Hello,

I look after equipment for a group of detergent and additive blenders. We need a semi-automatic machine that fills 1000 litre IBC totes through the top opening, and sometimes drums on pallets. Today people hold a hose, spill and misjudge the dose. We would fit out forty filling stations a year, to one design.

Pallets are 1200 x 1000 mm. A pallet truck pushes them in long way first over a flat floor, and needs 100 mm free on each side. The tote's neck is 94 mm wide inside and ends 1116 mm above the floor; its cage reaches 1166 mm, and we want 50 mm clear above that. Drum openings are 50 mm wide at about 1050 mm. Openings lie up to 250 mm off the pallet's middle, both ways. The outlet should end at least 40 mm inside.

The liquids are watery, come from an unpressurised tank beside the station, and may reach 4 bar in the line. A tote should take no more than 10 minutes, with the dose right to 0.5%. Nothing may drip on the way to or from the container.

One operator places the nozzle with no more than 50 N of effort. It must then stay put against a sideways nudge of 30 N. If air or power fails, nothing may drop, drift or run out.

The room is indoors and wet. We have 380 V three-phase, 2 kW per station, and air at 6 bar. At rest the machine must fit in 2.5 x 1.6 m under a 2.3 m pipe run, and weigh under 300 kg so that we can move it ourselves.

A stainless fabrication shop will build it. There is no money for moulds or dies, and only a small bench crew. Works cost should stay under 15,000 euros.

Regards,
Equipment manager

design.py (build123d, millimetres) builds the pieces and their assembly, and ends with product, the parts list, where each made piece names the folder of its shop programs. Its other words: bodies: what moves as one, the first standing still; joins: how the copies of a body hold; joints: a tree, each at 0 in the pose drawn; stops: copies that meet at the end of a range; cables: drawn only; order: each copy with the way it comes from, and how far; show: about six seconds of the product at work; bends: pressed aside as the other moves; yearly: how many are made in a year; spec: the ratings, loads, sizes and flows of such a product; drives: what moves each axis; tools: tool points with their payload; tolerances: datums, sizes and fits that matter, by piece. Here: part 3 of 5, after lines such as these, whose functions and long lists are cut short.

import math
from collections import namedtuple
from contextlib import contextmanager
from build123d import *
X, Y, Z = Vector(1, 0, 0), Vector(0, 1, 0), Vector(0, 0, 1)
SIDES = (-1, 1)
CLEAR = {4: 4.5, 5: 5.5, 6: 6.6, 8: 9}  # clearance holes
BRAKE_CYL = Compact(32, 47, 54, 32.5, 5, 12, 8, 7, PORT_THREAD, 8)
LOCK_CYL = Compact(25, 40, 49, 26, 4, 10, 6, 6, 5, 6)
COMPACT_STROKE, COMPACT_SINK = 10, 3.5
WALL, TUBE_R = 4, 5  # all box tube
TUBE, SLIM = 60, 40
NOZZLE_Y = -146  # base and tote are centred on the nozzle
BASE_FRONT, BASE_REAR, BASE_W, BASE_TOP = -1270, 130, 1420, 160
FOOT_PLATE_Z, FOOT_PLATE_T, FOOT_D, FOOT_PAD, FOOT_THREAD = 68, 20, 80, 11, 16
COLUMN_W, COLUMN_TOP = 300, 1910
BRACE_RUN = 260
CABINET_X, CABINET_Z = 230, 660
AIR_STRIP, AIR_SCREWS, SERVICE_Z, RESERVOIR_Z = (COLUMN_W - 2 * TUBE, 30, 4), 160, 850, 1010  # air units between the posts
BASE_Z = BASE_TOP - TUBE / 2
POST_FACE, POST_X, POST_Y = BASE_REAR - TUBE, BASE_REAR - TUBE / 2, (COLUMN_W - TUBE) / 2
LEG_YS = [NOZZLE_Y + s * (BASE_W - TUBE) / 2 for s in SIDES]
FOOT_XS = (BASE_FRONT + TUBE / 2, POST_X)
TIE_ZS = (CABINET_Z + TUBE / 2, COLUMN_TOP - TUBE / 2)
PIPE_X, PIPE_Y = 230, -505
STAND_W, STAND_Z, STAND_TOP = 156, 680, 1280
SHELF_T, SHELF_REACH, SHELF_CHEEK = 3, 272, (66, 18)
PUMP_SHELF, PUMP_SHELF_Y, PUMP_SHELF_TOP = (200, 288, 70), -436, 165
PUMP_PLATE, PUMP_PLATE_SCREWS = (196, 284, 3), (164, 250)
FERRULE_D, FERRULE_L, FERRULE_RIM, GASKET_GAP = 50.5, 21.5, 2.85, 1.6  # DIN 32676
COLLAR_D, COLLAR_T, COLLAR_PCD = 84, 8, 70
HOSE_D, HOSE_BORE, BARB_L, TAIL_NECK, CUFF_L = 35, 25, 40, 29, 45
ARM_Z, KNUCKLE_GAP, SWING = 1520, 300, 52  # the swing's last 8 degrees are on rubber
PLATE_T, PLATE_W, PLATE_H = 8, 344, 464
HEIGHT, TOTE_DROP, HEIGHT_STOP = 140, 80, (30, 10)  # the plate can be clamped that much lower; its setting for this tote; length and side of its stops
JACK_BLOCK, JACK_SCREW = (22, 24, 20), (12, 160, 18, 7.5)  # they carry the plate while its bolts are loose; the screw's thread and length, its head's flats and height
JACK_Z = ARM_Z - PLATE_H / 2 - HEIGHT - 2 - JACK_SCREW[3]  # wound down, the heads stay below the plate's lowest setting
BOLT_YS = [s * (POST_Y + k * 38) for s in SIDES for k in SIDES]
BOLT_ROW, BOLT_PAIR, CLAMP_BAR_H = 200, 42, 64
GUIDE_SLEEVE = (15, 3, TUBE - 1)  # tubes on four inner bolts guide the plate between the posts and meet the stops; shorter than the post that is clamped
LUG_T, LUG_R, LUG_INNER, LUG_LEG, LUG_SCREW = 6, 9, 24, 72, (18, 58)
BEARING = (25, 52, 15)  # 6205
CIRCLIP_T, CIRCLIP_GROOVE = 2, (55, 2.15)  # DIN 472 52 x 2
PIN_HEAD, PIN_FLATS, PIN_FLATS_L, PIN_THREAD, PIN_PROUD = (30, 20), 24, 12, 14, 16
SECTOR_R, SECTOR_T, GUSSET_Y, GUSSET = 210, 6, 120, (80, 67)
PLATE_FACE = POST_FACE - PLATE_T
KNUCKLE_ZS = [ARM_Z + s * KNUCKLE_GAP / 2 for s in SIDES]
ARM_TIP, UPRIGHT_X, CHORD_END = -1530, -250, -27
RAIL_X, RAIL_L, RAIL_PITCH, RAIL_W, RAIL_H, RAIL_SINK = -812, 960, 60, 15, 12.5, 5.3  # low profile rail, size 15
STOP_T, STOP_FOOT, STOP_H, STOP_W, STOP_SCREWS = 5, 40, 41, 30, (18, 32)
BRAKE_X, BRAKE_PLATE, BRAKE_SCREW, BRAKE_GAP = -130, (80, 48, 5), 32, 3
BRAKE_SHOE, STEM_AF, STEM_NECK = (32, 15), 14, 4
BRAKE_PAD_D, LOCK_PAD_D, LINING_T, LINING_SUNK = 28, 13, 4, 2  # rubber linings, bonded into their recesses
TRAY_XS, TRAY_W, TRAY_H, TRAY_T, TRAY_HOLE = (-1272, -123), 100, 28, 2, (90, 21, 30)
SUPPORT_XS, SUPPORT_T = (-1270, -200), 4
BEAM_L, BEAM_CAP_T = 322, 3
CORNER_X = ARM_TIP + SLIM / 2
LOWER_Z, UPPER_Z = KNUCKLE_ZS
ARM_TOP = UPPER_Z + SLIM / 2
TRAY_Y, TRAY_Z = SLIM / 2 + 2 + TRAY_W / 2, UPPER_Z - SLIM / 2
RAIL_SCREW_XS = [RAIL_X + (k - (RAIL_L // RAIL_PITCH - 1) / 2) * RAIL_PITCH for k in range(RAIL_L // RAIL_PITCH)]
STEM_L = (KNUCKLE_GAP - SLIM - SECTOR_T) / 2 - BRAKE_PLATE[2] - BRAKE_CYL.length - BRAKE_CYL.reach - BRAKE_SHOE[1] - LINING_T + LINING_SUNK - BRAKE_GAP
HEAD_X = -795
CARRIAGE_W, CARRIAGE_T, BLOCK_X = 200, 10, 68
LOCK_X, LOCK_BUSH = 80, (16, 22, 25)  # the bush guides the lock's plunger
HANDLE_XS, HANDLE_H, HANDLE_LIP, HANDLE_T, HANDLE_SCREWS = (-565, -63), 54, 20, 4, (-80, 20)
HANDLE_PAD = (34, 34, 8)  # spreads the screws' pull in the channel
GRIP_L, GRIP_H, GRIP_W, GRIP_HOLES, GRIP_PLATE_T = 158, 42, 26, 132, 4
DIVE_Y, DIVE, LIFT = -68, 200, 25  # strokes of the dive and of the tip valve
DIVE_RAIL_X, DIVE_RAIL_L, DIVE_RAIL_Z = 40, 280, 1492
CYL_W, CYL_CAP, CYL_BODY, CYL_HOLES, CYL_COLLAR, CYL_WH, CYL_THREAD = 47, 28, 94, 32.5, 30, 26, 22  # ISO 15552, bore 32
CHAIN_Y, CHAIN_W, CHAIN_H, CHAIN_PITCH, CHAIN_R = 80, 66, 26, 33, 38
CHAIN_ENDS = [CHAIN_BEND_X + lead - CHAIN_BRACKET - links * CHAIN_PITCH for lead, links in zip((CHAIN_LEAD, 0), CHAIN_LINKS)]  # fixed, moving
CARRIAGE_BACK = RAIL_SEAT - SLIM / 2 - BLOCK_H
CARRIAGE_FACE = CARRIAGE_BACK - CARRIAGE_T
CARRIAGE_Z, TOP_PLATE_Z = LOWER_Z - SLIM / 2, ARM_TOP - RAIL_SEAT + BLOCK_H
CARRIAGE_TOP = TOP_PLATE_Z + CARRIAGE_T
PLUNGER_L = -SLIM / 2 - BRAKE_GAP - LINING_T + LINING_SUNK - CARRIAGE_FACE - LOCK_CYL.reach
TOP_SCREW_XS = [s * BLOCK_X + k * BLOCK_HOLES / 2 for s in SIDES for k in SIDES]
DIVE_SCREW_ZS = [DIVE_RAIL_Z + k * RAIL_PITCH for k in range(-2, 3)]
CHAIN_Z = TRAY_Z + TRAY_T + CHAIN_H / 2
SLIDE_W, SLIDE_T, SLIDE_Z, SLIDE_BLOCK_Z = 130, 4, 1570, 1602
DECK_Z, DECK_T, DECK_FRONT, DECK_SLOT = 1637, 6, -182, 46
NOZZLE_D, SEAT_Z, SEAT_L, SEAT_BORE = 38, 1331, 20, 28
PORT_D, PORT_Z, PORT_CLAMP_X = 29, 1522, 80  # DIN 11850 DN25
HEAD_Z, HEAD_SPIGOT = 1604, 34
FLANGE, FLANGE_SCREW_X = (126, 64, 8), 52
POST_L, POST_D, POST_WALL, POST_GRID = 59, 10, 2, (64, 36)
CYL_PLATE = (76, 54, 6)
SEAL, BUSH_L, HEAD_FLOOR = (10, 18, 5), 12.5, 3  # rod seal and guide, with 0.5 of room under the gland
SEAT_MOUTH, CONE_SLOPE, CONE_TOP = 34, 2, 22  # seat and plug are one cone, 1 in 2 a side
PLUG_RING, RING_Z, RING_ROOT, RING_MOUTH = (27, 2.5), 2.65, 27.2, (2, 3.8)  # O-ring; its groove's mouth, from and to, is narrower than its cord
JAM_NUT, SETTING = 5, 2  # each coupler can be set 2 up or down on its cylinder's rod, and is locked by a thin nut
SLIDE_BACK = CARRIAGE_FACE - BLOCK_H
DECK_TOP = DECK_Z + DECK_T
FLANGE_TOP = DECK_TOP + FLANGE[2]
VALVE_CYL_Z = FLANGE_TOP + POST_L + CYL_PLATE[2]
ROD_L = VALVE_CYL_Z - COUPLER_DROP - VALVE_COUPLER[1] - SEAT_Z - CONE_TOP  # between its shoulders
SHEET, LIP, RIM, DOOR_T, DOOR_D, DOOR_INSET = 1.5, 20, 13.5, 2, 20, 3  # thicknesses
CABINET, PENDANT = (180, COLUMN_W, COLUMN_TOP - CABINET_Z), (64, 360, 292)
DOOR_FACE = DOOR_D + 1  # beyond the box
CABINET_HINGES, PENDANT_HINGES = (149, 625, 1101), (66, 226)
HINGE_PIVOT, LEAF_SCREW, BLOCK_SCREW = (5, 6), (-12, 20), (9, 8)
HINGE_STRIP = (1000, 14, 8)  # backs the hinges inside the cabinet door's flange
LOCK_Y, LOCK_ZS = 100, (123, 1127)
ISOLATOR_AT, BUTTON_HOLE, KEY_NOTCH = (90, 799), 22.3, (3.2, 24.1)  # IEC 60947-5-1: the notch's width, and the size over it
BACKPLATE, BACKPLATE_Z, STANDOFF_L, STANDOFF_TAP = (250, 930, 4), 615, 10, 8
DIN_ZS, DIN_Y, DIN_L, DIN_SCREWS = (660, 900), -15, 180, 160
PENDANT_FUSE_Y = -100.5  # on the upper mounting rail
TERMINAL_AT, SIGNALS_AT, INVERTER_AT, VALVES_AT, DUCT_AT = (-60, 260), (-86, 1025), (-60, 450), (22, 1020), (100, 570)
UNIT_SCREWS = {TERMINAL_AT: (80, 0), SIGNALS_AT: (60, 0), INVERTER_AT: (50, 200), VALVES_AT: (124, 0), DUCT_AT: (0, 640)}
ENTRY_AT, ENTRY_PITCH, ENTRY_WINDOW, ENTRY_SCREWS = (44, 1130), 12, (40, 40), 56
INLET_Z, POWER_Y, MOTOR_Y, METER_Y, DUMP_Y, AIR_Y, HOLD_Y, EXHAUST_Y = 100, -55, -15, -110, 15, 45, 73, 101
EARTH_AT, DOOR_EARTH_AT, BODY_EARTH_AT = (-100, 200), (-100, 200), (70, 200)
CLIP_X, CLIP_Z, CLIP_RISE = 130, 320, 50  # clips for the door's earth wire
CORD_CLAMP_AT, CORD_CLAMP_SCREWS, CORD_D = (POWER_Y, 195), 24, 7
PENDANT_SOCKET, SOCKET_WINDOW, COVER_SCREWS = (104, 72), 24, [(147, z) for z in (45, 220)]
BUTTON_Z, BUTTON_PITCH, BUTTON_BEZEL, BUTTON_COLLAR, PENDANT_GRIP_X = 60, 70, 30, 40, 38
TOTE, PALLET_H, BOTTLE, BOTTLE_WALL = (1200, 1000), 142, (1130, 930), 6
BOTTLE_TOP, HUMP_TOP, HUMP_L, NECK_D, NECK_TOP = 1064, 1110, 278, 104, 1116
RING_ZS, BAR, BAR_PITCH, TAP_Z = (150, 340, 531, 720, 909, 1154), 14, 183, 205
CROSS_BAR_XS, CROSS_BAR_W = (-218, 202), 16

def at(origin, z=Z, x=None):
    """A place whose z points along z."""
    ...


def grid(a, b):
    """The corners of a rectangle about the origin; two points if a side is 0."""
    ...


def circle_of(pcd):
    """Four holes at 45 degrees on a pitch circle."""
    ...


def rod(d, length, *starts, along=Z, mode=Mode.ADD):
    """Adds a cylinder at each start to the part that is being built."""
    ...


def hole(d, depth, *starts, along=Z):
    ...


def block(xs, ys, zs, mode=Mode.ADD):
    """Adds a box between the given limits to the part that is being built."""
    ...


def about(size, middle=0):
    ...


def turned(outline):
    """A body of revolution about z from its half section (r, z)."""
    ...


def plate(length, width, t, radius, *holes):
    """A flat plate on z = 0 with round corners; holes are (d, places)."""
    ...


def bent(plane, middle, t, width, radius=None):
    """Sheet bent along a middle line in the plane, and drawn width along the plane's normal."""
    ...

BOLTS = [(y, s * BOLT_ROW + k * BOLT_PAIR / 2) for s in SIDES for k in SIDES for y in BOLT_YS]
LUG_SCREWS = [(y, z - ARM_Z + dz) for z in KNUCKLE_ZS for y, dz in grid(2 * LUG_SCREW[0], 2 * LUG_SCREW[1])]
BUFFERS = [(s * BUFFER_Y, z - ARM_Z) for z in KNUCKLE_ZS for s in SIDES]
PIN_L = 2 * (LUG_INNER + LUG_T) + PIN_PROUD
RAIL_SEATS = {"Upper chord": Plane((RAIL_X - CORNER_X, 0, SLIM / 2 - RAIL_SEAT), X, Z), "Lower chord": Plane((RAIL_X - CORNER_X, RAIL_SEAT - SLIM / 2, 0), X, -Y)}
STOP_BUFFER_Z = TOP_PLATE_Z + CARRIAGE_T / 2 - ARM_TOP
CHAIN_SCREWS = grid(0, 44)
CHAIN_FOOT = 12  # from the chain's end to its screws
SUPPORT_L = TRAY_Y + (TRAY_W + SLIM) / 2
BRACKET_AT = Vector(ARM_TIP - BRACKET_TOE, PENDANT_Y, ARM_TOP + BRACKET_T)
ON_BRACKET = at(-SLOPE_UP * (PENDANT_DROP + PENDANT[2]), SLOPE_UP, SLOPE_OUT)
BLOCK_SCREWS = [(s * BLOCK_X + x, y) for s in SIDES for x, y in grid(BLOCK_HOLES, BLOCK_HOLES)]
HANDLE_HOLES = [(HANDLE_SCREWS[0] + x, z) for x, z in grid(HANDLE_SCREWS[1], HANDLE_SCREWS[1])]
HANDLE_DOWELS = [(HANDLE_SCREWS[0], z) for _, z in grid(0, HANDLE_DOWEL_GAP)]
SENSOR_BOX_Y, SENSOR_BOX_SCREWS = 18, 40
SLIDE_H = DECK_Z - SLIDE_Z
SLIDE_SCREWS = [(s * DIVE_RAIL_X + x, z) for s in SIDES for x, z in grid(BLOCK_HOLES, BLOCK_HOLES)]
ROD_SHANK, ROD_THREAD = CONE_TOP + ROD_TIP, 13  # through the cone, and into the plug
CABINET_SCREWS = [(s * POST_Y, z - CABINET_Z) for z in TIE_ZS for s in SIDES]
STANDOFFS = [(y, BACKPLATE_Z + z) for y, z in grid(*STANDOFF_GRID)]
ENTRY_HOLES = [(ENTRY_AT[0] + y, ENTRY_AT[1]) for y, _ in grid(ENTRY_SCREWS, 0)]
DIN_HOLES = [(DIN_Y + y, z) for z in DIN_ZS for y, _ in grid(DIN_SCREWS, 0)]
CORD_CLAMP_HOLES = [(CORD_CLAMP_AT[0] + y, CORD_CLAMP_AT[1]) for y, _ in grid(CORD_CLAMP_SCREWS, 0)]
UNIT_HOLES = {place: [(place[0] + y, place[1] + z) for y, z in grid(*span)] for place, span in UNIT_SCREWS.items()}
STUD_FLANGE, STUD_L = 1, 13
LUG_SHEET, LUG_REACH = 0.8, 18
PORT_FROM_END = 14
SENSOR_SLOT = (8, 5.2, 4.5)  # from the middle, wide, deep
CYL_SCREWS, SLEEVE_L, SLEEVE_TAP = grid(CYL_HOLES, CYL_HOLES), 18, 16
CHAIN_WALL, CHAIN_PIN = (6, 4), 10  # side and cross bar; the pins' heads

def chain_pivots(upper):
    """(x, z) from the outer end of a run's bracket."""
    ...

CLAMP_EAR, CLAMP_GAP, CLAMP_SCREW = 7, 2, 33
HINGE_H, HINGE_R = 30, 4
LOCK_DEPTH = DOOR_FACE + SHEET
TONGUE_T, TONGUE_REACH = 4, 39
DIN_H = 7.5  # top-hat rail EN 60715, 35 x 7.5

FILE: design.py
def make_din_unit(width, height, depth):
    poles = max(round(width / 15), 1)
    with BuildPart() as unit:
        block(about(width), about(height), (3, depth - 8))
        block(about(width), about(45), (3, depth))
        block(about(width), about(35.1), (DIN_H - 1, DIN_H), Mode.SUBTRACT)
        block(about(width), about(33.8), (3, DIN_H), Mode.SUBTRACT)  # the catches reach 0.6 behind the rail
        with Locations((0, 0, depth - 8)), GridLocations(width / poles, height - 16, poles, 2):
            Hole(3, 4)
    return unit.part


def make_screwed_unit(place, width, height, depth):
    """A housing with ears for the screws that hold it."""
    across, up = UNIT_SCREWS[place]
    with BuildPart() as unit:
        add(plate(max(across + 12, width), max(up + 12, 30), 4, 3, (CLEAR[4], grid(across, up))))
        add(plate(width, height, depth, 3))
    return unit.part


def make_terminals():
    with BuildPart() as unit:
        add(make_screwed_unit(TERMINAL_AT, 66, 50, 45))
        with Locations((0, 0, 45)), GridLocations(8, 34, 8, 2):
            Hole(2.5, 4)
    return unit.part


def make_signal_terminals():
    with BuildPart() as unit:
        add(make_screwed_unit(SIGNALS_AT, 46, 44, 45))
        with Locations((0, 0, 45)), GridLocations(5.2, 28, 8, 2):
            Hole(1.8, 4)
    return unit.part


def make_inverter():
    with BuildPart() as unit:
        add(make_screwed_unit(INVERTER_AT, 72, 185, 140))
        block(about(56), (10, 75), (140, 145))  # keypad
        with Locations((0, 0, 140)), GridLocations(1, 8, 1, 1), Locations(*[(0, -20 - 8 * k) for k in range(7)]):
            Box(50, 3, 4, mode=Mode.SUBTRACT)
    return unit.part


def make_valve_terminal():
    with BuildPart() as unit:
        add(make_screwed_unit(VALVES_AT, 104, 60, 42))
        with Locations((0, 0, 42)), GridLocations(22, 1, 4, 1):
            Box(18, 56, 26)
    return unit.part


DUCT = (40, 760, 60)


def make_wire_duct():
    w, length, h = DUCT
    with BuildPart() as duct:
        block(about(w), about(length), (0, h))
        block(about(w - 3), about(length), (4, h), Mode.SUBTRACT)
        with Locations((0, 0, h)), GridLocations(1, 20, 1, length // 20 - 1):
            Box(w, 10, 2 * h - 20, mode=Mode.SUBTRACT)
        hole(CLEAR[4], 4, *grid(*UNIT_SCREWS[DUCT_AT]))
    return duct.part


# ---------------------------------------------------------------- The tote, about the middle of its pallet

BARS = [(k * BAR_PITCH, s * (BOTTLE[1] + BAR) / 2) for k in (-2.5, -1.5, -0.5, 0.5, 1.5, 2.5) for s in SIDES]
BARS += [(s * (BOTTLE[0] + BAR) / 2, k * BAR_PITCH) for k in (-2, -1, 1, 2) for s in SIDES]
TAP_X = -BOTTLE[0] / 2


def make_tote_pallet():
    with BuildPart() as pallet:
        add(plate(*TOTE, PALLET_H, 6))
        for s in SIDES:
            block(about(TOTE[0]), (s * 80, s * 385), (0, 105), Mode.SUBTRACT)
            block((s * 80, s * 370), about(TOTE[1]), (28, 105), Mode.SUBTRACT)
        with BuildSketch(Plane.YZ.offset(-TOTE[0] / 2)):  # hollow under the tap
            with Locations((0, 120)):
                Ellipse(62, 90)
            with Locations((0, 120)):
                Rectangle(200, 100, align=(Align.CENTER, Align.MIN), mode=Mode.SUBTRACT)
        extrude(amount=70, mode=Mode.SUBTRACT)
    return pallet.part


def bottle_form(inset):
    length, width, saddle = BOTTLE[0] - 2 * inset, BOTTLE[1] - 2 * inset, BOTTLE[0] / 2 - HUMP_L + inset
    low, top = BOTTLE_TOP - inset, HUMP_TOP - inset
    with BuildPart() as form:
        with BuildSketch(Plane.XY.offset(PALLET_H + inset)):
            RectangleRounded(length, width, 92 - inset)
        extrude(amount=top - PALLET_H - inset)
        fillet(form.edges().group_by(Axis.Z)[0], 50 - inset)
        fillet(form.edges().group_by(Axis.Z)[-1], 80 - inset)
        with BuildSketch(Plane.XZ) as valley:  # between the two humps
            half = [(saddle - 12, low), (saddle + 6, top + 1), (saddle + 90, top + 1), (saddle + 90, top + 9)]
            Polygon(*half, *[(-x, z) for x, z in half[::-1]], align=None)
            fillet(valley.vertices().group_by(Axis.Y)[1].sort_by(Axis.X)[1:3], 50 - inset)
        extrude(amount=width, both=True, mode=Mode.SUBTRACT)
        with BuildSketch(Plane.XY.offset(low - 20)):  # channels beside the neck
            with Locations(*grid(0, 900)):
                SlotOverall(560 + 2 * inset, 66 + 2 * inset, rotation=90)
        extrude(amount=30, mode=Mode.SUBTRACT)
        with BuildSketch(Plane.YZ.offset(TAP_X + 85 + inset)):  # recess for the tap
            with Locations((0, PALLET_H + 20)):
                Ellipse(165 + inset, 125 + inset)
        extrude(amount=-100, mode=Mode.SUBTRACT)
    return form.part


def make_tote_bottle():
    with BuildPart() as bottle:
        add(bottle_form(0))
        rod(NECK_D, NECK_TOP - BOTTLE_TOP, (0, 0, BOTTLE_TOP))
        rod(270, 3, (0, 0, BOTTLE_TOP))
        rod(56, 100, (TAP_X + 85, 0, TAP_Z), along=-X)
        rod(72, 30, (TAP_X + 85, 0, TAP_Z), along=-X)
        add(bottle_form(BOTTLE_WALL), mode=Mode.SUBTRACT)
        hole(NECK_D - 10, 100, (0, 0, NECK_TOP), along=-Z)
        hole(42, 50, (TAP_X - 15, 0, TAP_Z), along=X)
    return bottle.part


def make_tote_tap():
    with BuildPart() as tap:
        rod(16, 10, (0, 0, 0))
        rod(36, 30, (0, 0, 8))
        block(about(12), (-55, 0), (10, 38))
    return tap.part


def make_tote_cage():
    length, width = (size + 2 * BAR - 2 for size in BOTTLE)
    with BuildPart() as cage:
        for z in RING_ZS:
            with BuildSketch(Plane.XY.offset(z - 8)):
                RectangleRounded(length + 32, width + 32, 116)
                RectangleRounded(length, width, 100, mode=Mode.SUBTRACT)
            extrude(amount=16)
        with BuildSketch(Plane.XY.offset(PALLET_H)):
            with Locations(*BARS):
                RectangleRounded(BAR, BAR, 3)
        extrude(amount=RING_ZS[-1] - PALLET_H)
        low, high, y = BOTTLE_TOP + 7, RING_ZS[-1] + 5, width / 2
        for x in CROSS_BAR_XS:  # cross bars over the bottle, and the screws that hold them
            add(bent(Plane.YZ.offset(x), [(-y - 14, high), (15 - y, high), (95 - y, low), (y - 95, low), (y - 15, high), (y + 14, high)], BAR, CROSS_BAR_W, 10))
            for s in SIDES:
                rod(14, 7, (x + CROSS_BAR_W / 2, s * (y + 15), RING_ZS[-1]), along=Y * s)
    return cage.part


def make_tote_cap():
    top = NECK_TOP + 5
    with BuildPart() as cap:
        add(turned([(NECK_D / 2 + 0.2, top - 54), (54, top - 54), (54, top - 46), (67, top - 46), (67, top - 12), (60, top - 3), (36, top - 3), (35, top), (0, top), (0, NECK_TOP),
                    (NECK_D / 2 + 0.2, NECK_TOP)]))
        with Locations((0, 0, top - 30)), PolarLocations(67, 24):
            Box(5, 7, 32)
    return cap.part


# ---------------------------------------------------------------- Where each copy goes, in the order of assembly

PLACES, BODIES, JOINS, ORDER, SCREWS = {}, {"frame": []}, [], [], {}
steps = ORDER


def place(body, piece, *places):
    """Enters copies of a piece, and gives their names."""
    known = PLACES.setdefault(piece, [])
    names = [f"{piece}-{len(known) + k + 1}" for k in range(len(places))]
    known += places
    BODIES.setdefault(body, []).extend(names)
    return names


def step(names, way, travel, **more):
    steps.append({"put": list(names), "from": [round(v, 4) for v in way], "travel": travel, **more})
    return names


def put(body, piece, places, way, travel):
    return step(place(body, piece, *places), way, travel)


def join(how, firsts, seconds):
    """Joins the copies in pairs; a single copy is joined to all on the other side."""
    count = max(len(firsts), len(seconds))
    JOINS.extend([firsts[k * len(firsts) // count], seconds[k * len(seconds) // count], how] for k in range(count))
    return firsts


def screws(body, piece, frame, points, out):
    """Screws whose heads bear at these points of a frame, and look out along out."""
    kind, size = piece.split(",")[0].split(" M")
    SCREWS[piece] = ({"Cap screw": "ISO4762", "Button screw": "ISO7380", "Hex bolt": "ISO4017"}[kind], *map(int, size.split("x")))
    places = [frame * at(p, out) for p in points]
    return put(body, piece, places, Plane(places[0]).z_dir, SCREWS[piece][2] + 2)


@contextmanager
def group(name, way=None, travel=0, path=None):
    """What is put inside is built on the bench, and then brought in as one."""
    global steps
    outer, steps = steps, []
    yield
    outer.append({"group": name, "steps": steps})
    steps = outer
    if path:
        steps.append({"put": ["@" + name], "path": [list(move) for move in path]})
    else:
        step(["@" + name], way, travel)


def brace(top, foot, out):
    """A brace whose long edge runs from top to foot."""
    along, out = (Vector(foot) - Vector(top)).normalized(), out.normalized()
    return at(Vector(top) + (along - out) * (SLIM / 2), out, along)


WORLD = Location()
SHORT_M4, LOCKED_M4, SHORT_M5 = (f"Button screw {size}, thread lock" for size in ("M4x6", "M4x10", "M5x10"))

# Frame: TIG welded on a fixture table
legs = put("frame", "Leg", [Pos(FOOT_XS[0], LEG_YS[0], BASE_Z)], Z, 100)
crosses = put("frame", "Cross member", [at((x, LEG_YS[0] + TUBE / 2, BASE_Z), Z, Y) for x in (POST_X, POST_FACE - BRACE_RUN + TUBE / 2)], Y, 100)
legs += put("frame", "Leg", [Pos(FOOT_XS[0], LEG_YS[1], BASE_Z)], Y, 100)
for leg in legs:
    join("weld", crosses, [leg])
corners = [(x, y, s) for y in LEG_YS for x, s in zip(FOOT_XS, SIDES)]
leg_stubs = join("weld", put("frame", "Leg stub", [at((x, y, BASE_Z), X * s, -Z) for x, y, s in corners], -Z, 60), legs)
join("weld", put("frame", "Foot plate", [Pos(x, y, FOOT_PLATE_Z) for x, y, _ in corners], -Z, 20), leg_stubs)
posts = join("weld", put("frame", "Post", [at((POST_X, s * POST_Y, BASE_TOP), -X, Z) for s in SIDES], Z, 50), crosses[:1])
stubs = join("weld", put("frame", "Bottom stub", [Pos(BASE_REAR, s * POST_Y, TIE_ZS[0]) for s in SIDES], X, 50), posts)
stubs += join("weld", put("frame", "Top stub", [Pos(POST_X, s * POST_Y, TIE_ZS[1]) for s in SIDES], X, 80), posts)

front_ties, rear_ties = (put("frame", "Tie", [at((x, TUBE - COLUMN_W / 2, z), Z, Y) for z in TIE_ZS], way, 80) for x, way in ((POST_X, -X), (CABINET_X - TUBE / 2, X)))
for post in posts:
    join("weld", front_ties, [post])
join("weld", stubs, rear_ties)
join("weld", put("frame", "Cabinet pad", [at((CABINET_X, y, z + CABINET_Z), -X) for y, z in CABINET_SCREWS], X, 20), stubs)
BRACE_TOP = BASE_TOP + BRACE_RUN
for s, post in zip(SIDES, posts):
    side = put("frame", "Brace", [brace((POST_X, s * COLUMN_W / 2, BRACE_TOP), (POST_X, s * (COLUMN_W / 2 + BRACE_RUN), BASE_TOP), Y * s + Z)], Y * s, 60)
    front = put("frame", "Brace", [brace((POST_FACE, s * POST_Y, BRACE_TOP), (POST_FACE - BRACE_RUN, s * POST_Y, BASE_TOP), Z - X)], Z, 60)
    join("weld", join("weld", side + front, crosses), [post])
stand_arm = join("weld", put("frame", "Stand arm", [at((POST_X, -COLUMN_W / 2, STAND_Z + SLIM / 2), -Z, -Y)], -Y, 50), posts[:1])
join("weld", put("frame", "Brace", [brace((POST_X, -COLUMN_W / 2, BRACE_TOP), (POST_X, -COLUMN_W / 2 - BRACE_RUN, STAND_Z), -Y - Z)], -X, 80), posts[:1] + stand_arm)
stand_posts = put("frame", "Outer stand post", [at((POST_X, PIPE_Y - (STAND_W - SLIM) / 2, STAND_Z + SLIM / 2), -Y, Z)], Z, 60)
stand_posts += put("frame", "Inner stand post", [at((POST_X, PIPE_Y + (STAND_W - SLIM) / 2, STAND_Z + SLIM), -Y, Z)], Z, 60)
join("weld", stand_posts, stand_arm)
with group("stand shelf", Z, 80):  # its nuts are pressed in before it is welded on
    stand_shelf = put("frame", "Stand shelf", [Pos(PIPE_X, PIPE_Y, STAND_TOP)], Z, 20)
    join("press", put("frame", "Clinch nut M5", [at((PIPE_X + x, PIPE_Y + y, STAND_TOP), -Z) for x, y in circle_of(COLLAR_PCD)], -Z, 10), stand_shelf)
join("weld", stand_shelf, stand_posts)
with group("pump shelf", X, 50):
    shelf_place = at((PIPE_X, PUMP_SHELF_Y, PUMP_SHELF_TOP), -Z, X)
    pump_shelf = put("frame", "Pump shelf", [shelf_place], Z, 20)
    join("press", put("frame", "Clinch nut M5", [shelf_place * Pos(x, y, SHELF_T) for x, y in grid(*PUMP_PLATE_SCREWS)], -Z, 10), pump_shelf)
join("weld", pump_shelf, crosses[:1])
SLEEVE_RISE = BOLT_ROW + BOLT_PAIR / 2
STOP_ZS = (ARM_Z - SLEEVE_RISE - GUIDE_SLEEVE[0] / 2 - HEIGHT - HEIGHT_STOP[1], ARM_Z + SLEEVE_RISE + GUIDE_SLEEVE[0] / 2)
for s, post in zip(SIDES, posts):
    join("weld", put("frame", "Height stop", [Pos(POST_X, s * (POST_Y - (TUBE + HEIGHT_STOP[1]) / 2), z) for z in STOP_ZS], -X, 60), [post])
JACKS = [Pos(POST_FACE - JACK_BLOCK[0] / 2, s * POST_Y, JACK_Z) for s in SIDES]
join("weld", put("frame", "Jack block", [jack * Pos(0, 0, -JACK_BLOCK[2]) for jack in JACKS], -X, 60), posts)
AIR_UNITS = {piece: at((BASE_REAR - TUBE_R - AIR_STRIP[2], 0, z), -X, -Y) for piece, z in (("Air service unit", SERVICE_Z), ("Air reservoir", RESERVOIR_Z))}
strips = put("frame", "Air strip", [seat * Pos(0, 0, -AIR_STRIP[2]) for seat in AIR_UNITS.values()], X, 20)
for post in posts:
    join("weld", strips, [post])
step([name for piece in ("Levelling foot", "Foot pad") for name in place("frame", piece, *[Pos(x, y, 0) * Rot(0, 0, 90 - 90 * s) for x, y, s in corners])], -Z, 50)
put("frame", "Jack screw", JACKS, Z, JACK_SCREW[1] + 2)

# Hinge plate, clamped to the posts at the height wanted
HINGE_PLATE = at((PLATE_FACE, 0, ARM_Z), X, Y)
with group("hinge plate", -X, 50):
    hinge_plate = put("hinge", "Hinge plate", [HINGE_PLATE], X, 20)
    sector = join("weld", put("hinge", "Brake sector", [Pos(PLATE_FACE, 0, ARM_Z - SECTOR_T / 2)], -X, 20), hinge_plate)
    gussets = put("hinge", "Sector gusset", [at((PLATE_FACE, s * GUSSET_Y + SECTOR_T / 2, ARM_Z - SECTOR_T / 2), -Y, -X) for s in SIDES], -X, 20)
    join("weld", join("weld", gussets, hinge_plate), sector)
    step([name for piece in ("Swing stop", "Swing buffer") for name in place("hinge", piece, *[HINGE_PLATE * at(p, -Z) for p in BUFFERS])], -X, 10)
put("hinge", "Guide sleeve", [HINGE_PLATE * Pos(y, z, PLATE_T) for y, z in grid(2 * BOLT_YS[0], 2 * SLEEVE_RISE)], X, TUBE)
put("hinge", "Clamp bar", [at((BASE_REAR, 0, ARM_Z + s * BOLT_ROW), X, Y) for s in SIDES], X, 20)
screws("hinge", "Hex bolt M8x80, thread lock", HINGE_PLATE, BOLTS, -Z)  # 5 N m each

# Arm
TOP_RAIL, FRONT_RAIL = (Pos(CORNER_X, 0, z) * RAIL_SEATS[name].location for name, z in (("Upper chord", UPPER_Z), ("Lower chord", LOWER_Z)))
BRAKES = {"upper brake": at((BRAKE_X, 0, UPPER_Z - SLIM / 2), -Z, -X), "lower brake": at((BRAKE_X, 0, LOWER_Z + SLIM / 2), Z, X)}


def compact_port(seat, size):
    return seat * at((0, size.width / 2, size.port_z), Y, X)


with group("arm", -X, 100):
    chords = put("arm", "Lower chord", [Pos(CORNER_X, 0, LOWER_Z)], Z, 50)
    tip = put("arm", "Tip upright", [at((CORNER_X, 0, LOWER_Z), -X, Z)], Z, 50)
    upright = put("arm", "Inner upright", [at((UPRIGHT_X, 0, LOWER_Z + SLIM / 2), -X, Z)], Z, 50)
    chords += put("arm", "Upper chord", [Pos(CORNER_X, 0, UPPER_Z)], Z, 50)
    join("weld", join("weld", chords, tip), upright)
    HUBS = [at((0, 0, z), Z * -s, X) for s, z in zip(SIDES, KNUCKLE_ZS)]  # both open outward, where the boring bar reaches them
    hubs = join("weld", put("arm", "Hub", HUBS, X, 30), chords)
    ears = join("weld", put("arm", "Stop ear", [at((0, 0, z), Z * s, X) * Rot(0, 0, SWING) for z in KNUCKLE_ZS for s in SIDES], -Z, 40), hubs)
    supports = join("weld", put("arm", "Tray support", [Pos(x, (SUPPORT_L - SLIM) / 2, TRAY_Z - SUPPORT_T) for x in SUPPORT_XS], -Z, 20), chords[1:])
    tray = join("weld", put("arm", "Tray", [Pos(TRAY_XS[0], TRAY_Y, TRAY_Z)], Z, 50), supports)
    tray_end = join("weld", put("arm", "Tray end", [at((TRAY_XS[1], TRAY_Y, TRAY_Z), X, Y)], X, 20), tray)
    beam = join("weld", put("arm", "Pendant beam", [at((CORNER_X, SLIM / 2, UPPER_Z), Z, Y)], Y, 20), chords[1:] + tip)
    join("weld", put("arm", "Beam cap", [at((CORNER_X, SLIM / 2 + BEAM_L, UPPER_Z), Y)], Y, 20), beam)
    join("weld", put("arm", "Pendant bracket", [Pos(BRACKET_AT)], Z, 30), beam)
    for seat, hub in zip(HUBS, hubs):  # the outer rings turn with their load, and slide into the seat
        out = -Plane(seat).z_dir
        for spot in (seat, seat * Pos(0, 0, -BEARING[2])):
            step(place("arm", "Bearing outer ring", spot) + place("hinge", "Bearing inner ring", spot), out, 50)
        join("snap", put("arm", "Circlip", [seat * Pos(0, 0, -BEARING[2] - CIRCLIP_T)], out, 20), [hub])
    for k, z in enumerate(KNUCKLE_ZS):  # pin, spacers and lugs are drawn tight on the bench, so that nothing is loose when the arm is hung
        with group(f"hinge pin {k + 1}", -Z, PIN_L + 1):
            put("hinge", "Hinge pin", [Pos(0, 0, z - LUG_INNER - LUG_T)], Z, 20)
            put("hinge", "Bottom lug", [at((0, 0, z), -Z, X)], Z, PIN_L + 1)
            put("hinge", "Bearing spacer", [at((0, 0, z - BEARING[2]), -Z)], Z, PIN_L)
        put("hinge", "Bearing spacer", [Pos(0, 0, z + BEARING[2])], Z, 40)
        put("hinge", "Top lug", [Pos(0, 0, z)], Z, 30)
        put("hinge", "Thin nut M14", [Pos(0, 0, z + LUG_INNER + LUG_T)], Z, PIN_PROUD + 1)  # locks the pin
    join("snap", put("arm", "Tray grommet", [at((TRAY_XS[1] + TRAY_T, TRAY_HOLE[0], TRAY_Z + TRAY_HOLE[1]), X)], X, 20), tray_end)
    for rail in (TOP_RAIL, FRONT_RAIL):
        put("arm", "Arm rail", [rail], Plane(rail).z_dir, 20)
        screws("arm", "Cap screw M4x12", rail, [(x - RAIL_X, 0, RAIL_H - RAIL_SINK) for x in RAIL_SCREW_XS], Z)
    for body, seat in BRAKES.items():
        out, foot = Plane(seat).z_dir, seat * Pos(0, 0, BRAKE_PLATE[2])
        stem = foot * Pos(0, 0, BRAKE_CYL.length + BRAKE_CYL.reach)
        with group(body, -Y, 60):
            put("arm", "Brake plate", [seat], out, 20)
            step(place("arm", "Brake cylinder", foot) + place(body, "Brake cylinder rod", foot), out, 20)
            screws("arm", "Cap screw M5x55", foot, [(x, y, BRAKE_CYL.length - COMPACT_SINK) for x, y in grid(BRAKE_CYL.holes, BRAKE_CYL.holes)], Z)
            put("arm", "Brake tee" if out.Z < 0 else "Brake elbow", [compact_port(foot, BRAKE_CYL) * Rot(0, 0, 180)], Y, 10)
            put(body, "Brake stem", [stem], out, 15)  # both its ends get thread lock
            shoe = put(body, "Brake shoe", [stem * Pos(0, 0, STEM_L)], out, 15)
            join("glue", put(body, "Brake pad", [stem * Pos(0, 0, STEM_L + BRAKE_SHOE[1] - LINING_SUNK)], out, 10), shoe)
        screws("arm", SHORT_M5, seat, [(x, y, BRAKE_PLATE[2]) for x, y in grid(2 * BRAKE_SCREW, 0)], Z)
screws("hinge", "Button screw M8x14, thread lock", HINGE_PLATE, [(y, z, -LUG_T) for y, z in LUG_SCREWS], -Z)

# Carriage
CARRIAGE, TOP_PLATE = at((HEAD_X, CARRIAGE_BACK, CARRIAGE_Z), -Y, X), Pos(HEAD_X, 0, TOP_PLATE_Z)
HANDLE, GRIP_PLATE = at((HEAD_X, CARRIAGE_FACE, ARM_Z), -Y, X), at((HEAD_X + HANDLE_XS[0], CARRIAGE_FACE - HANDLE_LIP / 2, ARM_Z), -X, Z)
LOCK = at((HEAD_X + LOCK_X, CARRIAGE_FACE - LOCK_CYL.length, UPPER_Z), Y, -X)
STOPS = [at((RAIL_X + s * RAIL_L / 2, 0, ARM_TOP), Z, X * s) for s in SIDES]
DIVE_RAILS = [at((HEAD_X + s * DIVE_RAIL_X, CARRIAGE_FACE, DIVE_RAIL_Z), -Y, Z) for s in SIDES]
DIVE_CYLINDER, VALVE_CYLINDER = at((HEAD_X, DIVE_Y, CARRIAGE_TOP), -Z, -X), at((HEAD_X, NOZZLE_Y, VALVE_CYL_Z), -Z, -X)
SWITCH_UP, SWITCH_DOWN = CYL_CAP + 19 - CYL_BODY, -CYL_CAP - 19  # the piston's middle at each end, without the stroke


def cylinder(name, seat, stroke, body, moving, fittings, turns, switches):
    """An ISO cylinder with a fitting in each port and switches in its barrel."""
    barrel = place(body, f"{name} barrel", seat)
    rear = seat * at((0, 0, -CYL_BODY - stroke), -Z, -X)
    caps = place(body, f"{name} front cap", seat) + place(body, f"{name} rear cap", rear)
    caps += place(body, f"{name} sleeve screw", *[end * Pos(x, y, 0) for end in (seat, rear) for x, y in CYL_SCREWS])
    step(barrel + caps + place(moving, f"{name} rod", seat), Z, 70)
    ports = [seat * at((0, CYL_W / 2, z), Y, X) * Rot(0, 0, turn) for z, turn in zip((-PORT_FROM_END, PORT_FROM_END - CYL_BODY - stroke), turns)]
    for piece, port in zip(fittings, ports):
        put(body, piece, [port], Y, 10)
    put(moving, "Thin nut M10", [seat * Pos(0, 0, CYL_WH + SETTING)], -Z, CYL_THREAD)
    slots = [seat * Pos(s * SENSOR_SLOT[0], CYL_W / 2 - 0.5 - SENSOR_SLOT[2], z) * Rot(0, turn, 0) for s, z, turn in switches]
    join("clamp", put(body, "Cylinder switch", slots, Y, 15), barrel)
    return ports, slots


for s in SIDES[::-1]:
    put("carriage", "Arm rail block", [rail * Pos(HEAD_X - RAIL_X + s * BLOCK_X, 0, 0) for rail in (TOP_RAIL, FRONT_RAIL)], -X, RAIL_L / 2 + 2 * BLOCK_X)
with group("carriage plate", -Y, 20):
    carriage_plate = put("carriage", "Carriage plate", [CARRIAGE], -Y, 20)
    join("press", put("carriage", "Lock bush", [LOCK * Pos(0, 0, LOCK_CYL.length)], Y, 20), carriage_plate)
screws("carriage", "Button screw M4x14", CARRIAGE, [(x, LOWER_Z - CARRIAGE_Z + z, CARRIAGE_T) for x, z in BLOCK_SCREWS], Z)
with group("top plate", Z, 60):
    put("carriage", "Top plate", [TOP_PLATE], Z, 20)
    dive_ports, dive_switches = cylinder("Dive cylinder", DIVE_CYLINDER, DIVE, "carriage", "slide", ("Holding valve with tee", "Holding valve"), (0, -90),
                                         ((-1, SWITCH_UP - DIVE, 180), (1, SWITCH_DOWN, 0)))
    screws("carriage", "Cap screw M6x20", DIVE_CYLINDER, [(x, y, CARRIAGE_T) for x, y in CYL_SCREWS], Z)
screws("carriage", "Button screw M4x14", TOP_PLATE, [(x, y, CARRIAGE_T) for x, y in BLOCK_SCREWS], Z)
screws("carriage", "Button screw M5x20", TOP_PLATE, [(x, CARRIAGE_FACE + CARRIAGE_T / 2, CARRIAGE_T) for x in TOP_SCREW_XS], Z)
put("arm", "Rail stop", STOPS, Z, 20)
for stop in STOPS:
    screws("arm", LOCKED_M4, stop, [(x, 0, STOP_T) for x in STOP_SCREWS], Z)
    put("arm", "Carriage buffer", [stop * at((0, 0, STOP_BUFFER_Z), -X)], -Plane(stop).x_dir, 10)
with group("lock", -Y, 40):
    rod_end = LOCK * Pos(0, 0, LOCK_CYL.length + LOCK_CYL.reach)
    step(place("carriage", "Lock cylinder", LOCK) + place("lock", "Lock cylinder rod", LOCK), Y, 20)
    plunger = put("lock", "Lock plunger", [rod_end], Y, 15)  # with thread lock
    join("glue", put("lock", "Lock pad", [rod_end * Pos(0, 0, PLUNGER_L - LINING_SUNK)], Y, 10), plunger)
    put("carriage", "Lock elbow", [compact_port(LOCK, LOCK_CYL)], Z, 10)
screws("carriage", "Cap screw M4x50", LOCK, [(x, y, COMPACT_SINK) for x, y in grid(LOCK_CYL.holes, LOCK_CYL.holes)], -Z)
with group("handle", -Y, 20):
    bar = put("carriage", "Handle bar", [HANDLE], -Y, 20)
    join("weld", put("carriage", "Grip plate", [GRIP_PLATE], -X, 20), bar)
    put("carriage", "Grip", [GRIP_PLATE * Pos(0, 0, GRIP_PLATE_T)], -X, 20)
    screws("carriage", "Button screw M6x12", GRIP_PLATE, grid(GRIP_HOLES, 0), -Z)
dowels = put("carriage", "Dowel pin", [HANDLE * Pos(x, z, -CARRIAGE_T) for x, z in HANDLE_DOWELS], -Y, 20)
join("press", join("press", dowels, carriage_plate), bar)
put("carriage", "Handle pad", [HANDLE * Pos(HANDLE_SCREWS[0], 0, HANDLE_T)], -Y, 20)
screws("carriage", "Button screw M6x20, thread lock", HANDLE, [(x, z, HANDLE_T + HANDLE_PAD[2]) for x, z in HANDLE_HOLES], Z)
put("carriage", "Dive rail", DIVE_RAILS, -Y, 20)
for rail in DIVE_RAILS:
    screws("carriage", "Cap screw M4x12", rail, [(z - DIVE_RAIL_Z, 0, RAIL_H - RAIL_SINK) for z in DIVE_SCREW_ZS], Z)

# Slide
put("slide", "Dive coupler", [Pos(HEAD_X, DIVE_Y, DECK_TOP)], -Z, 25)
put("slide", "Dive rail block", [rail * Pos(SLIDE_BLOCK_Z - DIVE_RAIL_Z, 0, 0) for rail in DIVE_RAILS], -Z, DIVE_RAIL_L + 5)
SLIDE = at((HEAD_X, SLIDE_BACK, SLIDE_BLOCK_Z), -Y, X)
with group("slide", -Y, 50):
    back = put("slide", "Slide back", [SLIDE * Pos(0, SLIDE_Z + SLIDE_H / 2 - SLIDE_BLOCK_Z, 0)], -Y, 20)
    deck = join("weld", put("slide", "Slide deck", [Pos(HEAD_X, 0, DECK_Z)], Z, 20), back)
    gussets = put("slide", "Slide gusset", [at((HEAD_X + s * (SLIDE_W - SLIDE_T) / 2 - SLIDE_T / 2, SLIDE_BACK - SLIDE_T, DECK_Z), X, -Y) for s in SIDES], -Z, 70)
    join("weld", join("weld", gussets, back), deck)
screws("slide", "Cap screw M4x8, thread lock", SLIDE, [(x, z, SLIDE_T) for x, z in SLIDE_SCREWS], Z)
screws("slide", "Cap screw M8x16, thread lock", WORLD, [(HEAD_X, DIVE_Y, DECK_Z)], -Z)

# Nozzle: welded with argon inside, polished, and built on the bench
NOZZLE = Pos(HEAD_X, NOZZLE_Y, 0)
HEAD_JOINT, PORT_JOINT = NOZZLE * at((0, 0, HEAD_Z - GASKET_GAP / 2), Z, Y.rotate(Axis.Z, 35)), NOZZLE * at((PORT_CLAMP_X, 0, PORT_Z), X, Y)
BELOW, ABOVE = Pos(0, 0, -GASKET_GAP / 2), at((0, 0, GASKET_GAP / 2), -Z)  # the two faces of a clamp joint


def clamp(body, seat, flanges):
    """Two half rings, each screwed to the other, draw a pair of flanges on to their gasket."""
    halves = [seat, seat * Rot(0, 0, 180)]
    for half in halves:
        join("clamp", put(body, "Clamp half", [half], Plane(half).y_dir, 30), flanges)
    for half in halves:
        screws(body, "Cap screw M5x16", half, [(CLAMP_SCREW, CLAMP_GAP / 2 + CLAMP_EAR, 0)], Y)


with group("nozzle", -Y, 100):
    with group("nozzle head", Z, 20):
        head = put("slide", "Nozzle head", [NOZZLE * Pos(0, 0, HEAD_Z)], Z, 20)
        join("weld", put("slide", "Nozzle flange", [NOZZLE * Pos(0, 0, DECK_TOP)], Z, 20), head)
        put("slide", "Rod seal", [NOZZLE * Pos(0, 0, HEAD_Z + HEAD_FLOOR)], Z, 50)
        put("slide", "Guide bush", [NOZZLE * Pos(0, 0, HEAD_Z + HEAD_FLOOR + SEAL[2])], Z, 50)
        put("slide", "Gland nut", [NOZZLE * Pos(0, 0, FLANGE_TOP)], Z, 30)
    put("slide", "Head gasket", [HEAD_JOINT], -Z, 20)
    with group("nozzle body", -Z, 20):
        tube = put("slide", "Nozzle tube", [NOZZLE * Pos(0, 0, SEAT_Z + SEAT_L)], Z, 20)
        join("weld", put("slide", "Nozzle seat", [NOZZLE * Pos(0, 0, SEAT_Z)], -Z, 20), tube)
        head_ferrule = join("weld", put("slide", "Head ferrule", [HEAD_JOINT * BELOW], Z, 20), tube)
        port = join("weld", put("slide", "Nozzle port", [NOZZLE * Pos(0, 0, PORT_Z)], X, 20), tube)
        port_ferrule = join("weld", put("slide", "Port ferrule", [PORT_JOINT * BELOW], X, 20), port)
    clamp("slide", HEAD_JOINT, head + head_ferrule)
    with group("valve rod", -Z, ROD_L + 60):  # both ends of the rod get a food-grade thread lock
        put("valve", "Nozzle plug", [NOZZLE * Pos(0, 0, SEAT_Z)], Z, 20)
        put("valve", "Plug O-ring", [NOZZLE * Pos(0, 0, SEAT_Z + RING_Z)], Z, 20)
        put("valve", "Plug cone", [NOZZLE * Pos(0, 0, SEAT_Z)], Z, 20)
        put("valve", "Valve rod", [NOZZLE * Pos(0, 0, SEAT_Z + CONE_TOP)], Z, ROD_SHANK + 2)
    put("valve", "Valve coupler", [NOZZLE * Pos(0, 0, SEAT_Z + CONE_TOP + ROD_L)], Z, 20)  # set so that the plug seats just before the piston does
    put("slide", "Valve post", [NOZZLE * Pos(x, y, FLANGE_TOP) for x, y in grid(*POST_GRID)], Z, 20)
    with group("valve cylinder", Z, 30):
        valve_ports, valve_switches = cylinder("Valve cylinder", VALVE_CYLINDER, LIFT, "slide", "valve", ("Air throttle",) * 2, (55, 90), ((-1, SWITCH_UP - LIFT, 0),))
        put("slide", "Cylinder plate", [NOZZLE * Pos(0, 0, FLANGE_TOP + POST_L)], -Z, 60)
        screws("slide", "Cap screw M6x16", VALVE_CYLINDER, [(x, y, CYL_PLATE[2]) for x, y in CYL_SCREWS], Z)
    screws("slide", "Cap screw M5x70", NOZZLE, [(x, y, VALVE_CYL_Z) for x, y in grid(*POST_GRID)], Z)
screws("slide", "Cap screw M6x16", NOZZLE, [(s * FLANGE_SCREW_X, 0, FLANGE_TOP) for s in SIDES], Z)
put("slide", "Port gasket", [PORT_JOINT], X, 20)
with group("nozzle hose end", X, 20):
    port_tail = put("slide", "Port hose tail", [PORT_JOINT * ABOVE], X, 20)
    join("crimp", put("slide", "Hose end", [PORT_JOINT * Pos(0, 0, GASKET_GAP / 2 + TAIL_NECK)], X, 50), port_tail)
clamp("slide", PORT_JOINT, port_ferrule + port_tail)

# Energy chain and the box for the cylinder switches
SENSOR_BOX = Pos(HEAD_X, SENSOR_BOX_Y, CARRIAGE_TOP)
put("carriage", "Sensor box", [SENSOR_BOX], Z, 20)
screws("carriage", "Button screw M4x16", SENSOR_BOX, [(x, y, 10) for x, y in grid(0, SENSOR_BOX_SCREWS)], Z)
CHAIN_RUNS = [Pos(x, CHAIN_Y, CHAIN_Z + 2 * CHAIN_R * upper) for upper, x in enumerate(CHAIN_ENDS)]
for upper, (body, piece, screw) in enumerate((("arm", "Lower chain run", "Button screw M4x12"), ("carriage", "Upper chain run", "Button screw M4x16"))):
    run = CHAIN_RUNS[upper]
    pins = [run * at((x, s * CHAIN_W / 2, z), Y * s) for x, z in chain_pivots(upper) for s in SIDES]
    step(place(body, piece, run) + place(body, "Chain pin", *pins), *((Z, 80) if upper else (X, 250)))
    screws(body, screw, run, [(CHAIN_FOOT, y, CHAIN_WALL[1] - CHAIN_H / 2) for _, y in CHAIN_SCREWS], Z)
put("arm", "Lock nut M4", [CHAIN_RUNS[0] * at((CHAIN_FOOT, y, -CHAIN_H / 2 - TRAY_T), -Z) for _, y in CHAIN_SCREWS], -Z, 10)

# Cabinet and pendant
IN_CABINET, IN_PENDANT = Pos(CABINET_X, 0, CABINET_Z), Pos(BRACKET_AT) * ON_BRACKET


def box(body, name, frame, size, hinges):
    """Presses in the nuts for the hinges of an enclosure, and welds it."""
    (d, w, h), axes = size, Plane(frame)
    shell = put(body, f"{name} wrapper", [frame], axes.x_dir, 20)
    nuts = [frame * at((d + LEAF_SCREW[0], SHEET - w / 2, z + s * LEAF_SCREW[1]), Y) for z in hinges for s in SIDES]
    join("press", put(body, "Clinch nut M4", nuts, axes.y_dir, LIP + 10), shell)
    for piece, spot, way in ((f"{name} floor", frame, -axes.z_dir), (f"{name} roof", frame * at((0, 0, h), -Z, X), axes.z_dir)):
        join("weld", put(body, piece, [spot], way, 30), shell)
    return shell


def door_place(frame, size):
    return frame * at((size[0] + DOOR_FACE, 0, size[2] / 2), -X, Z)


def pivots(frame, size, hinges):
    return [frame * Pos(size[0] + HINGE_PIVOT[0], -size[1] / 2 - HINGE_PIVOT[1], z) for z in hinges]


def fit_door(body, moving, sheet, frame, size, hinges, screw=SHORT_M4, backing=0):
    """Hinges and seal of a door."""
    (d, w, _), axes = size, Plane(frame)
    for pivot in pivots(frame, size, hinges):
        step(place(moving, "Hinge block", pivot) + place(body, "Hinge leaf", pivot), -axes.y_dir, 20)
    screws(moving, screw, frame, [(d + BLOCK_SCREW[0], DOOR_INSET + DOOR_T + backing - w / 2, z + s * BLOCK_SCREW[1]) for z in hinges for s in SIDES], Y)
    join("glue", put(moving, sheet[0].replace("door-1", "seal"), [door_place(frame, size)], -axes.x_dir, 30), sheet)


def hang_door(body, frame, size, hinges):
    screws(body, SHORT_M4, frame, [(size[0] + LEAF_SCREW[0], -size[1] / 2 - HINGE_PIVOT[1] + HINGE_R, z + s * LEAF_SCREW[1]) for z in hinges for s in SIDES], -Y)


def gland(body, piece, seat):
    """Goes in from outside, with its nut behind the sheet."""
    out = Plane(seat).z_dir
    put(body, piece, [seat], out, 20)
    put(body, "Panel nut M22" if piece == "Power inlet" else "Panel nut M16", [seat * at((0, 0, -SHEET), -Z)], -out, 16)


def earth_point(body, seat, sheet):
    """A welded stud with the earth wire's lug and its nut."""
    out = Plane(seat).z_dir
    join("weld", sheet, put(body, "Weld stud", [seat], out, 20))
    put(body, "Earth lug", [seat * Pos(0, 0, STUD_FLANGE)], out, 20)
    put(body, "Lock nut M4", [seat * Pos(0, 0, STUD_FLANGE + LUG_SHEET)], out, 20)


BACKPLATE_FACE = SHEET + STANDOFF_L + BACKPLATE[2]
ON_BACKPLATE = IN_CABINET * at((BACKPLATE_FACE, 0, 0), X, Y)
# Units on the mounting rails, as row, y, width, height and depth
DIN_UNITS = {"Motor breaker": (0, [-75], 54, 84, 72), "Contactor": (0, [-5, 42], 45, 78, 88),
             "Fuse terminal": (1, [-92], 8, 70, 60), "Pendant fuse terminal": (1, [PENDANT_FUSE_Y], 8, 70, 60),
             "Power supply": (1, [-65], 40, 90, 100), "Controller": (1, [-2], 80, 100, 78), "Safety relay": (1, [52], 22.5, 100, 112)}
SCREWED_UNITS = {"Terminals": TERMINAL_AT, "Signal terminals": SIGNALS_AT, "Inverter": INVERTER_AT, "Valve terminal": VALVES_AT, "Wire duct": DUCT_AT}
ISOLATOR, ISOLATOR_BODY = IN_CABINET * at((ISOLATOR_AT[0], -CABINET[1] / 2, ISOLATOR_AT[1]), -Y), (48, 48, 60)
CABINET_DOOR, PENDANT_DOOR = door_place(IN_CABINET, CABINET), door_place(IN_PENDANT, PENDANT)
CABINET_LOCKS = {body: IN_CABINET * at((CABINET[0] + DOOR_FACE, LOCK_Y, z), X, Y) for body, z in zip(("lower latch", "upper latch"), LOCK_ZS)}
with group("cabinet", X, 50):
    shell = box("frame", "Cabinet", IN_CABINET, CABINET, CABINET_HINGES)
    join("weld", shell, put("frame", "Standoff", [IN_CABINET * at((SHEET, y, z), X) for y, z in STANDOFFS], X, 200))
    earth_point("frame", IN_CABINET * at((BODY_EARTH_AT[0], SHEET - CABINET[1] / 2, BODY_EARTH_AT[1]), Y, Z), shell)
    put("frame", "Cable entry", [IN_CABINET * at((0, *ENTRY_AT), -X, Y)], -X, 20)
    screws("frame", "Button screw M4x10", IN_CABINET, [(SHEET, y, z) for y, z in ENTRY_HOLES], X)
    for piece, ys in (("Power inlet", [POWER_Y]), ("Cable gland", [MOTOR_Y, METER_Y, DUMP_Y]), ("Air inlet", [AIR_Y, HOLD_Y]), ("Exhaust silencer", [EXHAUST_Y])):
        for y in ys:
            gland("frame", piece, IN_CABINET * at((0, y, INLET_Z), -X))
screws("frame", "Button screw M8x12", IN_CABINET, [(SHEET, y, z) for y, z in CABINET_SCREWS], X)
with group("backplate", X, 220):
    put("frame", "Backplate", [IN_CABINET * at((SHEET + STANDOFF_L, 0, BACKPLATE_Z), X, Y)], X, 20)
    rails = put("frame", "DIN rail", [ON_BACKPLATE * Pos(DIN_Y, z, 0) for z in DIN_ZS], X, 20)
    put("frame", "Earth lug", [ON_BACKPLATE * Pos(*EARTH_AT, 0) * Rot(0, 0, 90)], X, 20)
    screws("frame", SHORT_M4, ON_BACKPLATE, [(y, z, 1) for y, z in DIN_HOLES] + [(*EARTH_AT, LUG_SHEET)], Z)
    for piece, (row, ys, *_) in DIN_UNITS.items():
        join("snap", put("frame", piece, [ON_BACKPLATE * Pos(y, DIN_ZS[row], 0) for y in ys], X, 20), [rails[row]])
    for piece, spot in SCREWED_UNITS.items():
        put("frame", piece, [ON_BACKPLATE * Pos(*spot, 0)], X, 20)
    put("frame", "Cord clamp", [ON_BACKPLATE * Pos(*CORD_CLAMP_AT, 0)], X, 20)
    screws("frame", "Button screw M4x10", ON_BACKPLATE, [(y, z, 4) for holes in (*UNIT_HOLES.values(), CORD_CLAMP_HOLES) for y, z in holes], Z)
screws("frame", "Button screw M6x10", ON_BACKPLATE, STANDOFFS, Z)

join("glue", put("frame", "Cable clip", [IN_CABINET * at((CLIP_X, SHEET - CABINET[1] / 2, CLIP_Z), Y)], Y, 30), shell)
step(place("frame", "Isolator plate", ISOLATOR) + place("isolator", "Isolator knob", ISOLATOR), -Y, 20)
put("frame", "Isolator switch", [ISOLATOR * at((0, 0, -SHEET), -Z)], Y, 20)
with group("cabinet door", path=[Y * -10.5, X * 60]):
    sheet = put("door", "Cabinet door", [CABINET_DOOR], X, 20)
    earth_stud = CABINET_DOOR * Pos(DOOR_EARTH_AT[1] - CABINET[2] / 2, DOOR_EARTH_AT[0], DOOR_T)
    earth_point("door", earth_stud, sheet)
    join("glue", put("door", "Cable clip", [earth_stud * Pos(CLIP_RISE, 0, 0)], -X, 20), sheet)
    for body, seat in CABINET_LOCKS.items():
        step(place("door", "Latch body", seat) + place(body, "Latch spindle", seat), X, 40)
        put("door", "Panel nut M22", [seat * at((0, 0, -DOOR_T), -Z)], -X, 30)
        put(body, "Latch tongue", [seat], -X, 10)
        screws(body, "Hex bolt M6x10", seat, [(0, 0, -LOCK_DEPTH - TONGUE_T)], -Z)
    put("door", "Hinge strip", [IN_CABINET * at((CABINET[0] + BLOCK_SCREW[0], DOOR_INSET + DOOR_T - CABINET[1] / 2, CABINET[2] / 2), Y, Z)], -X, 20)
    fit_door("frame", "door", sheet, IN_CABINET, CABINET, CABINET_HINGES, "Button screw M4x14", HINGE_STRIP[2])
hang_door("frame", IN_CABINET, CABINET, CABINET_HINGES)
for piece, seat in AIR_UNITS.items():
    put("frame", piece, [seat], -X, 70)
    screws("frame", "Button screw M4x10", seat, [(x, y, 4) for x, y in grid(AIR_SCREWS, 0)], Z)

ON_PENDANT_DOOR = IN_PENDANT * at((PENDANT[0] + DOOR_FACE, 0, 0), X, Y)
BUTTONS = {body: ON_PENDANT_DOOR * Pos(k * BUTTON_PITCH, BUTTON_Z, 0) for k, body in ((-1, "start"), (0, "stop"), (1, "emergency stop"))}
CONTACT_BLOCK = (30, 40, 42)
SOCKET = IN_PENDANT * at((0, *PENDANT_SOCKET), -X, Z)
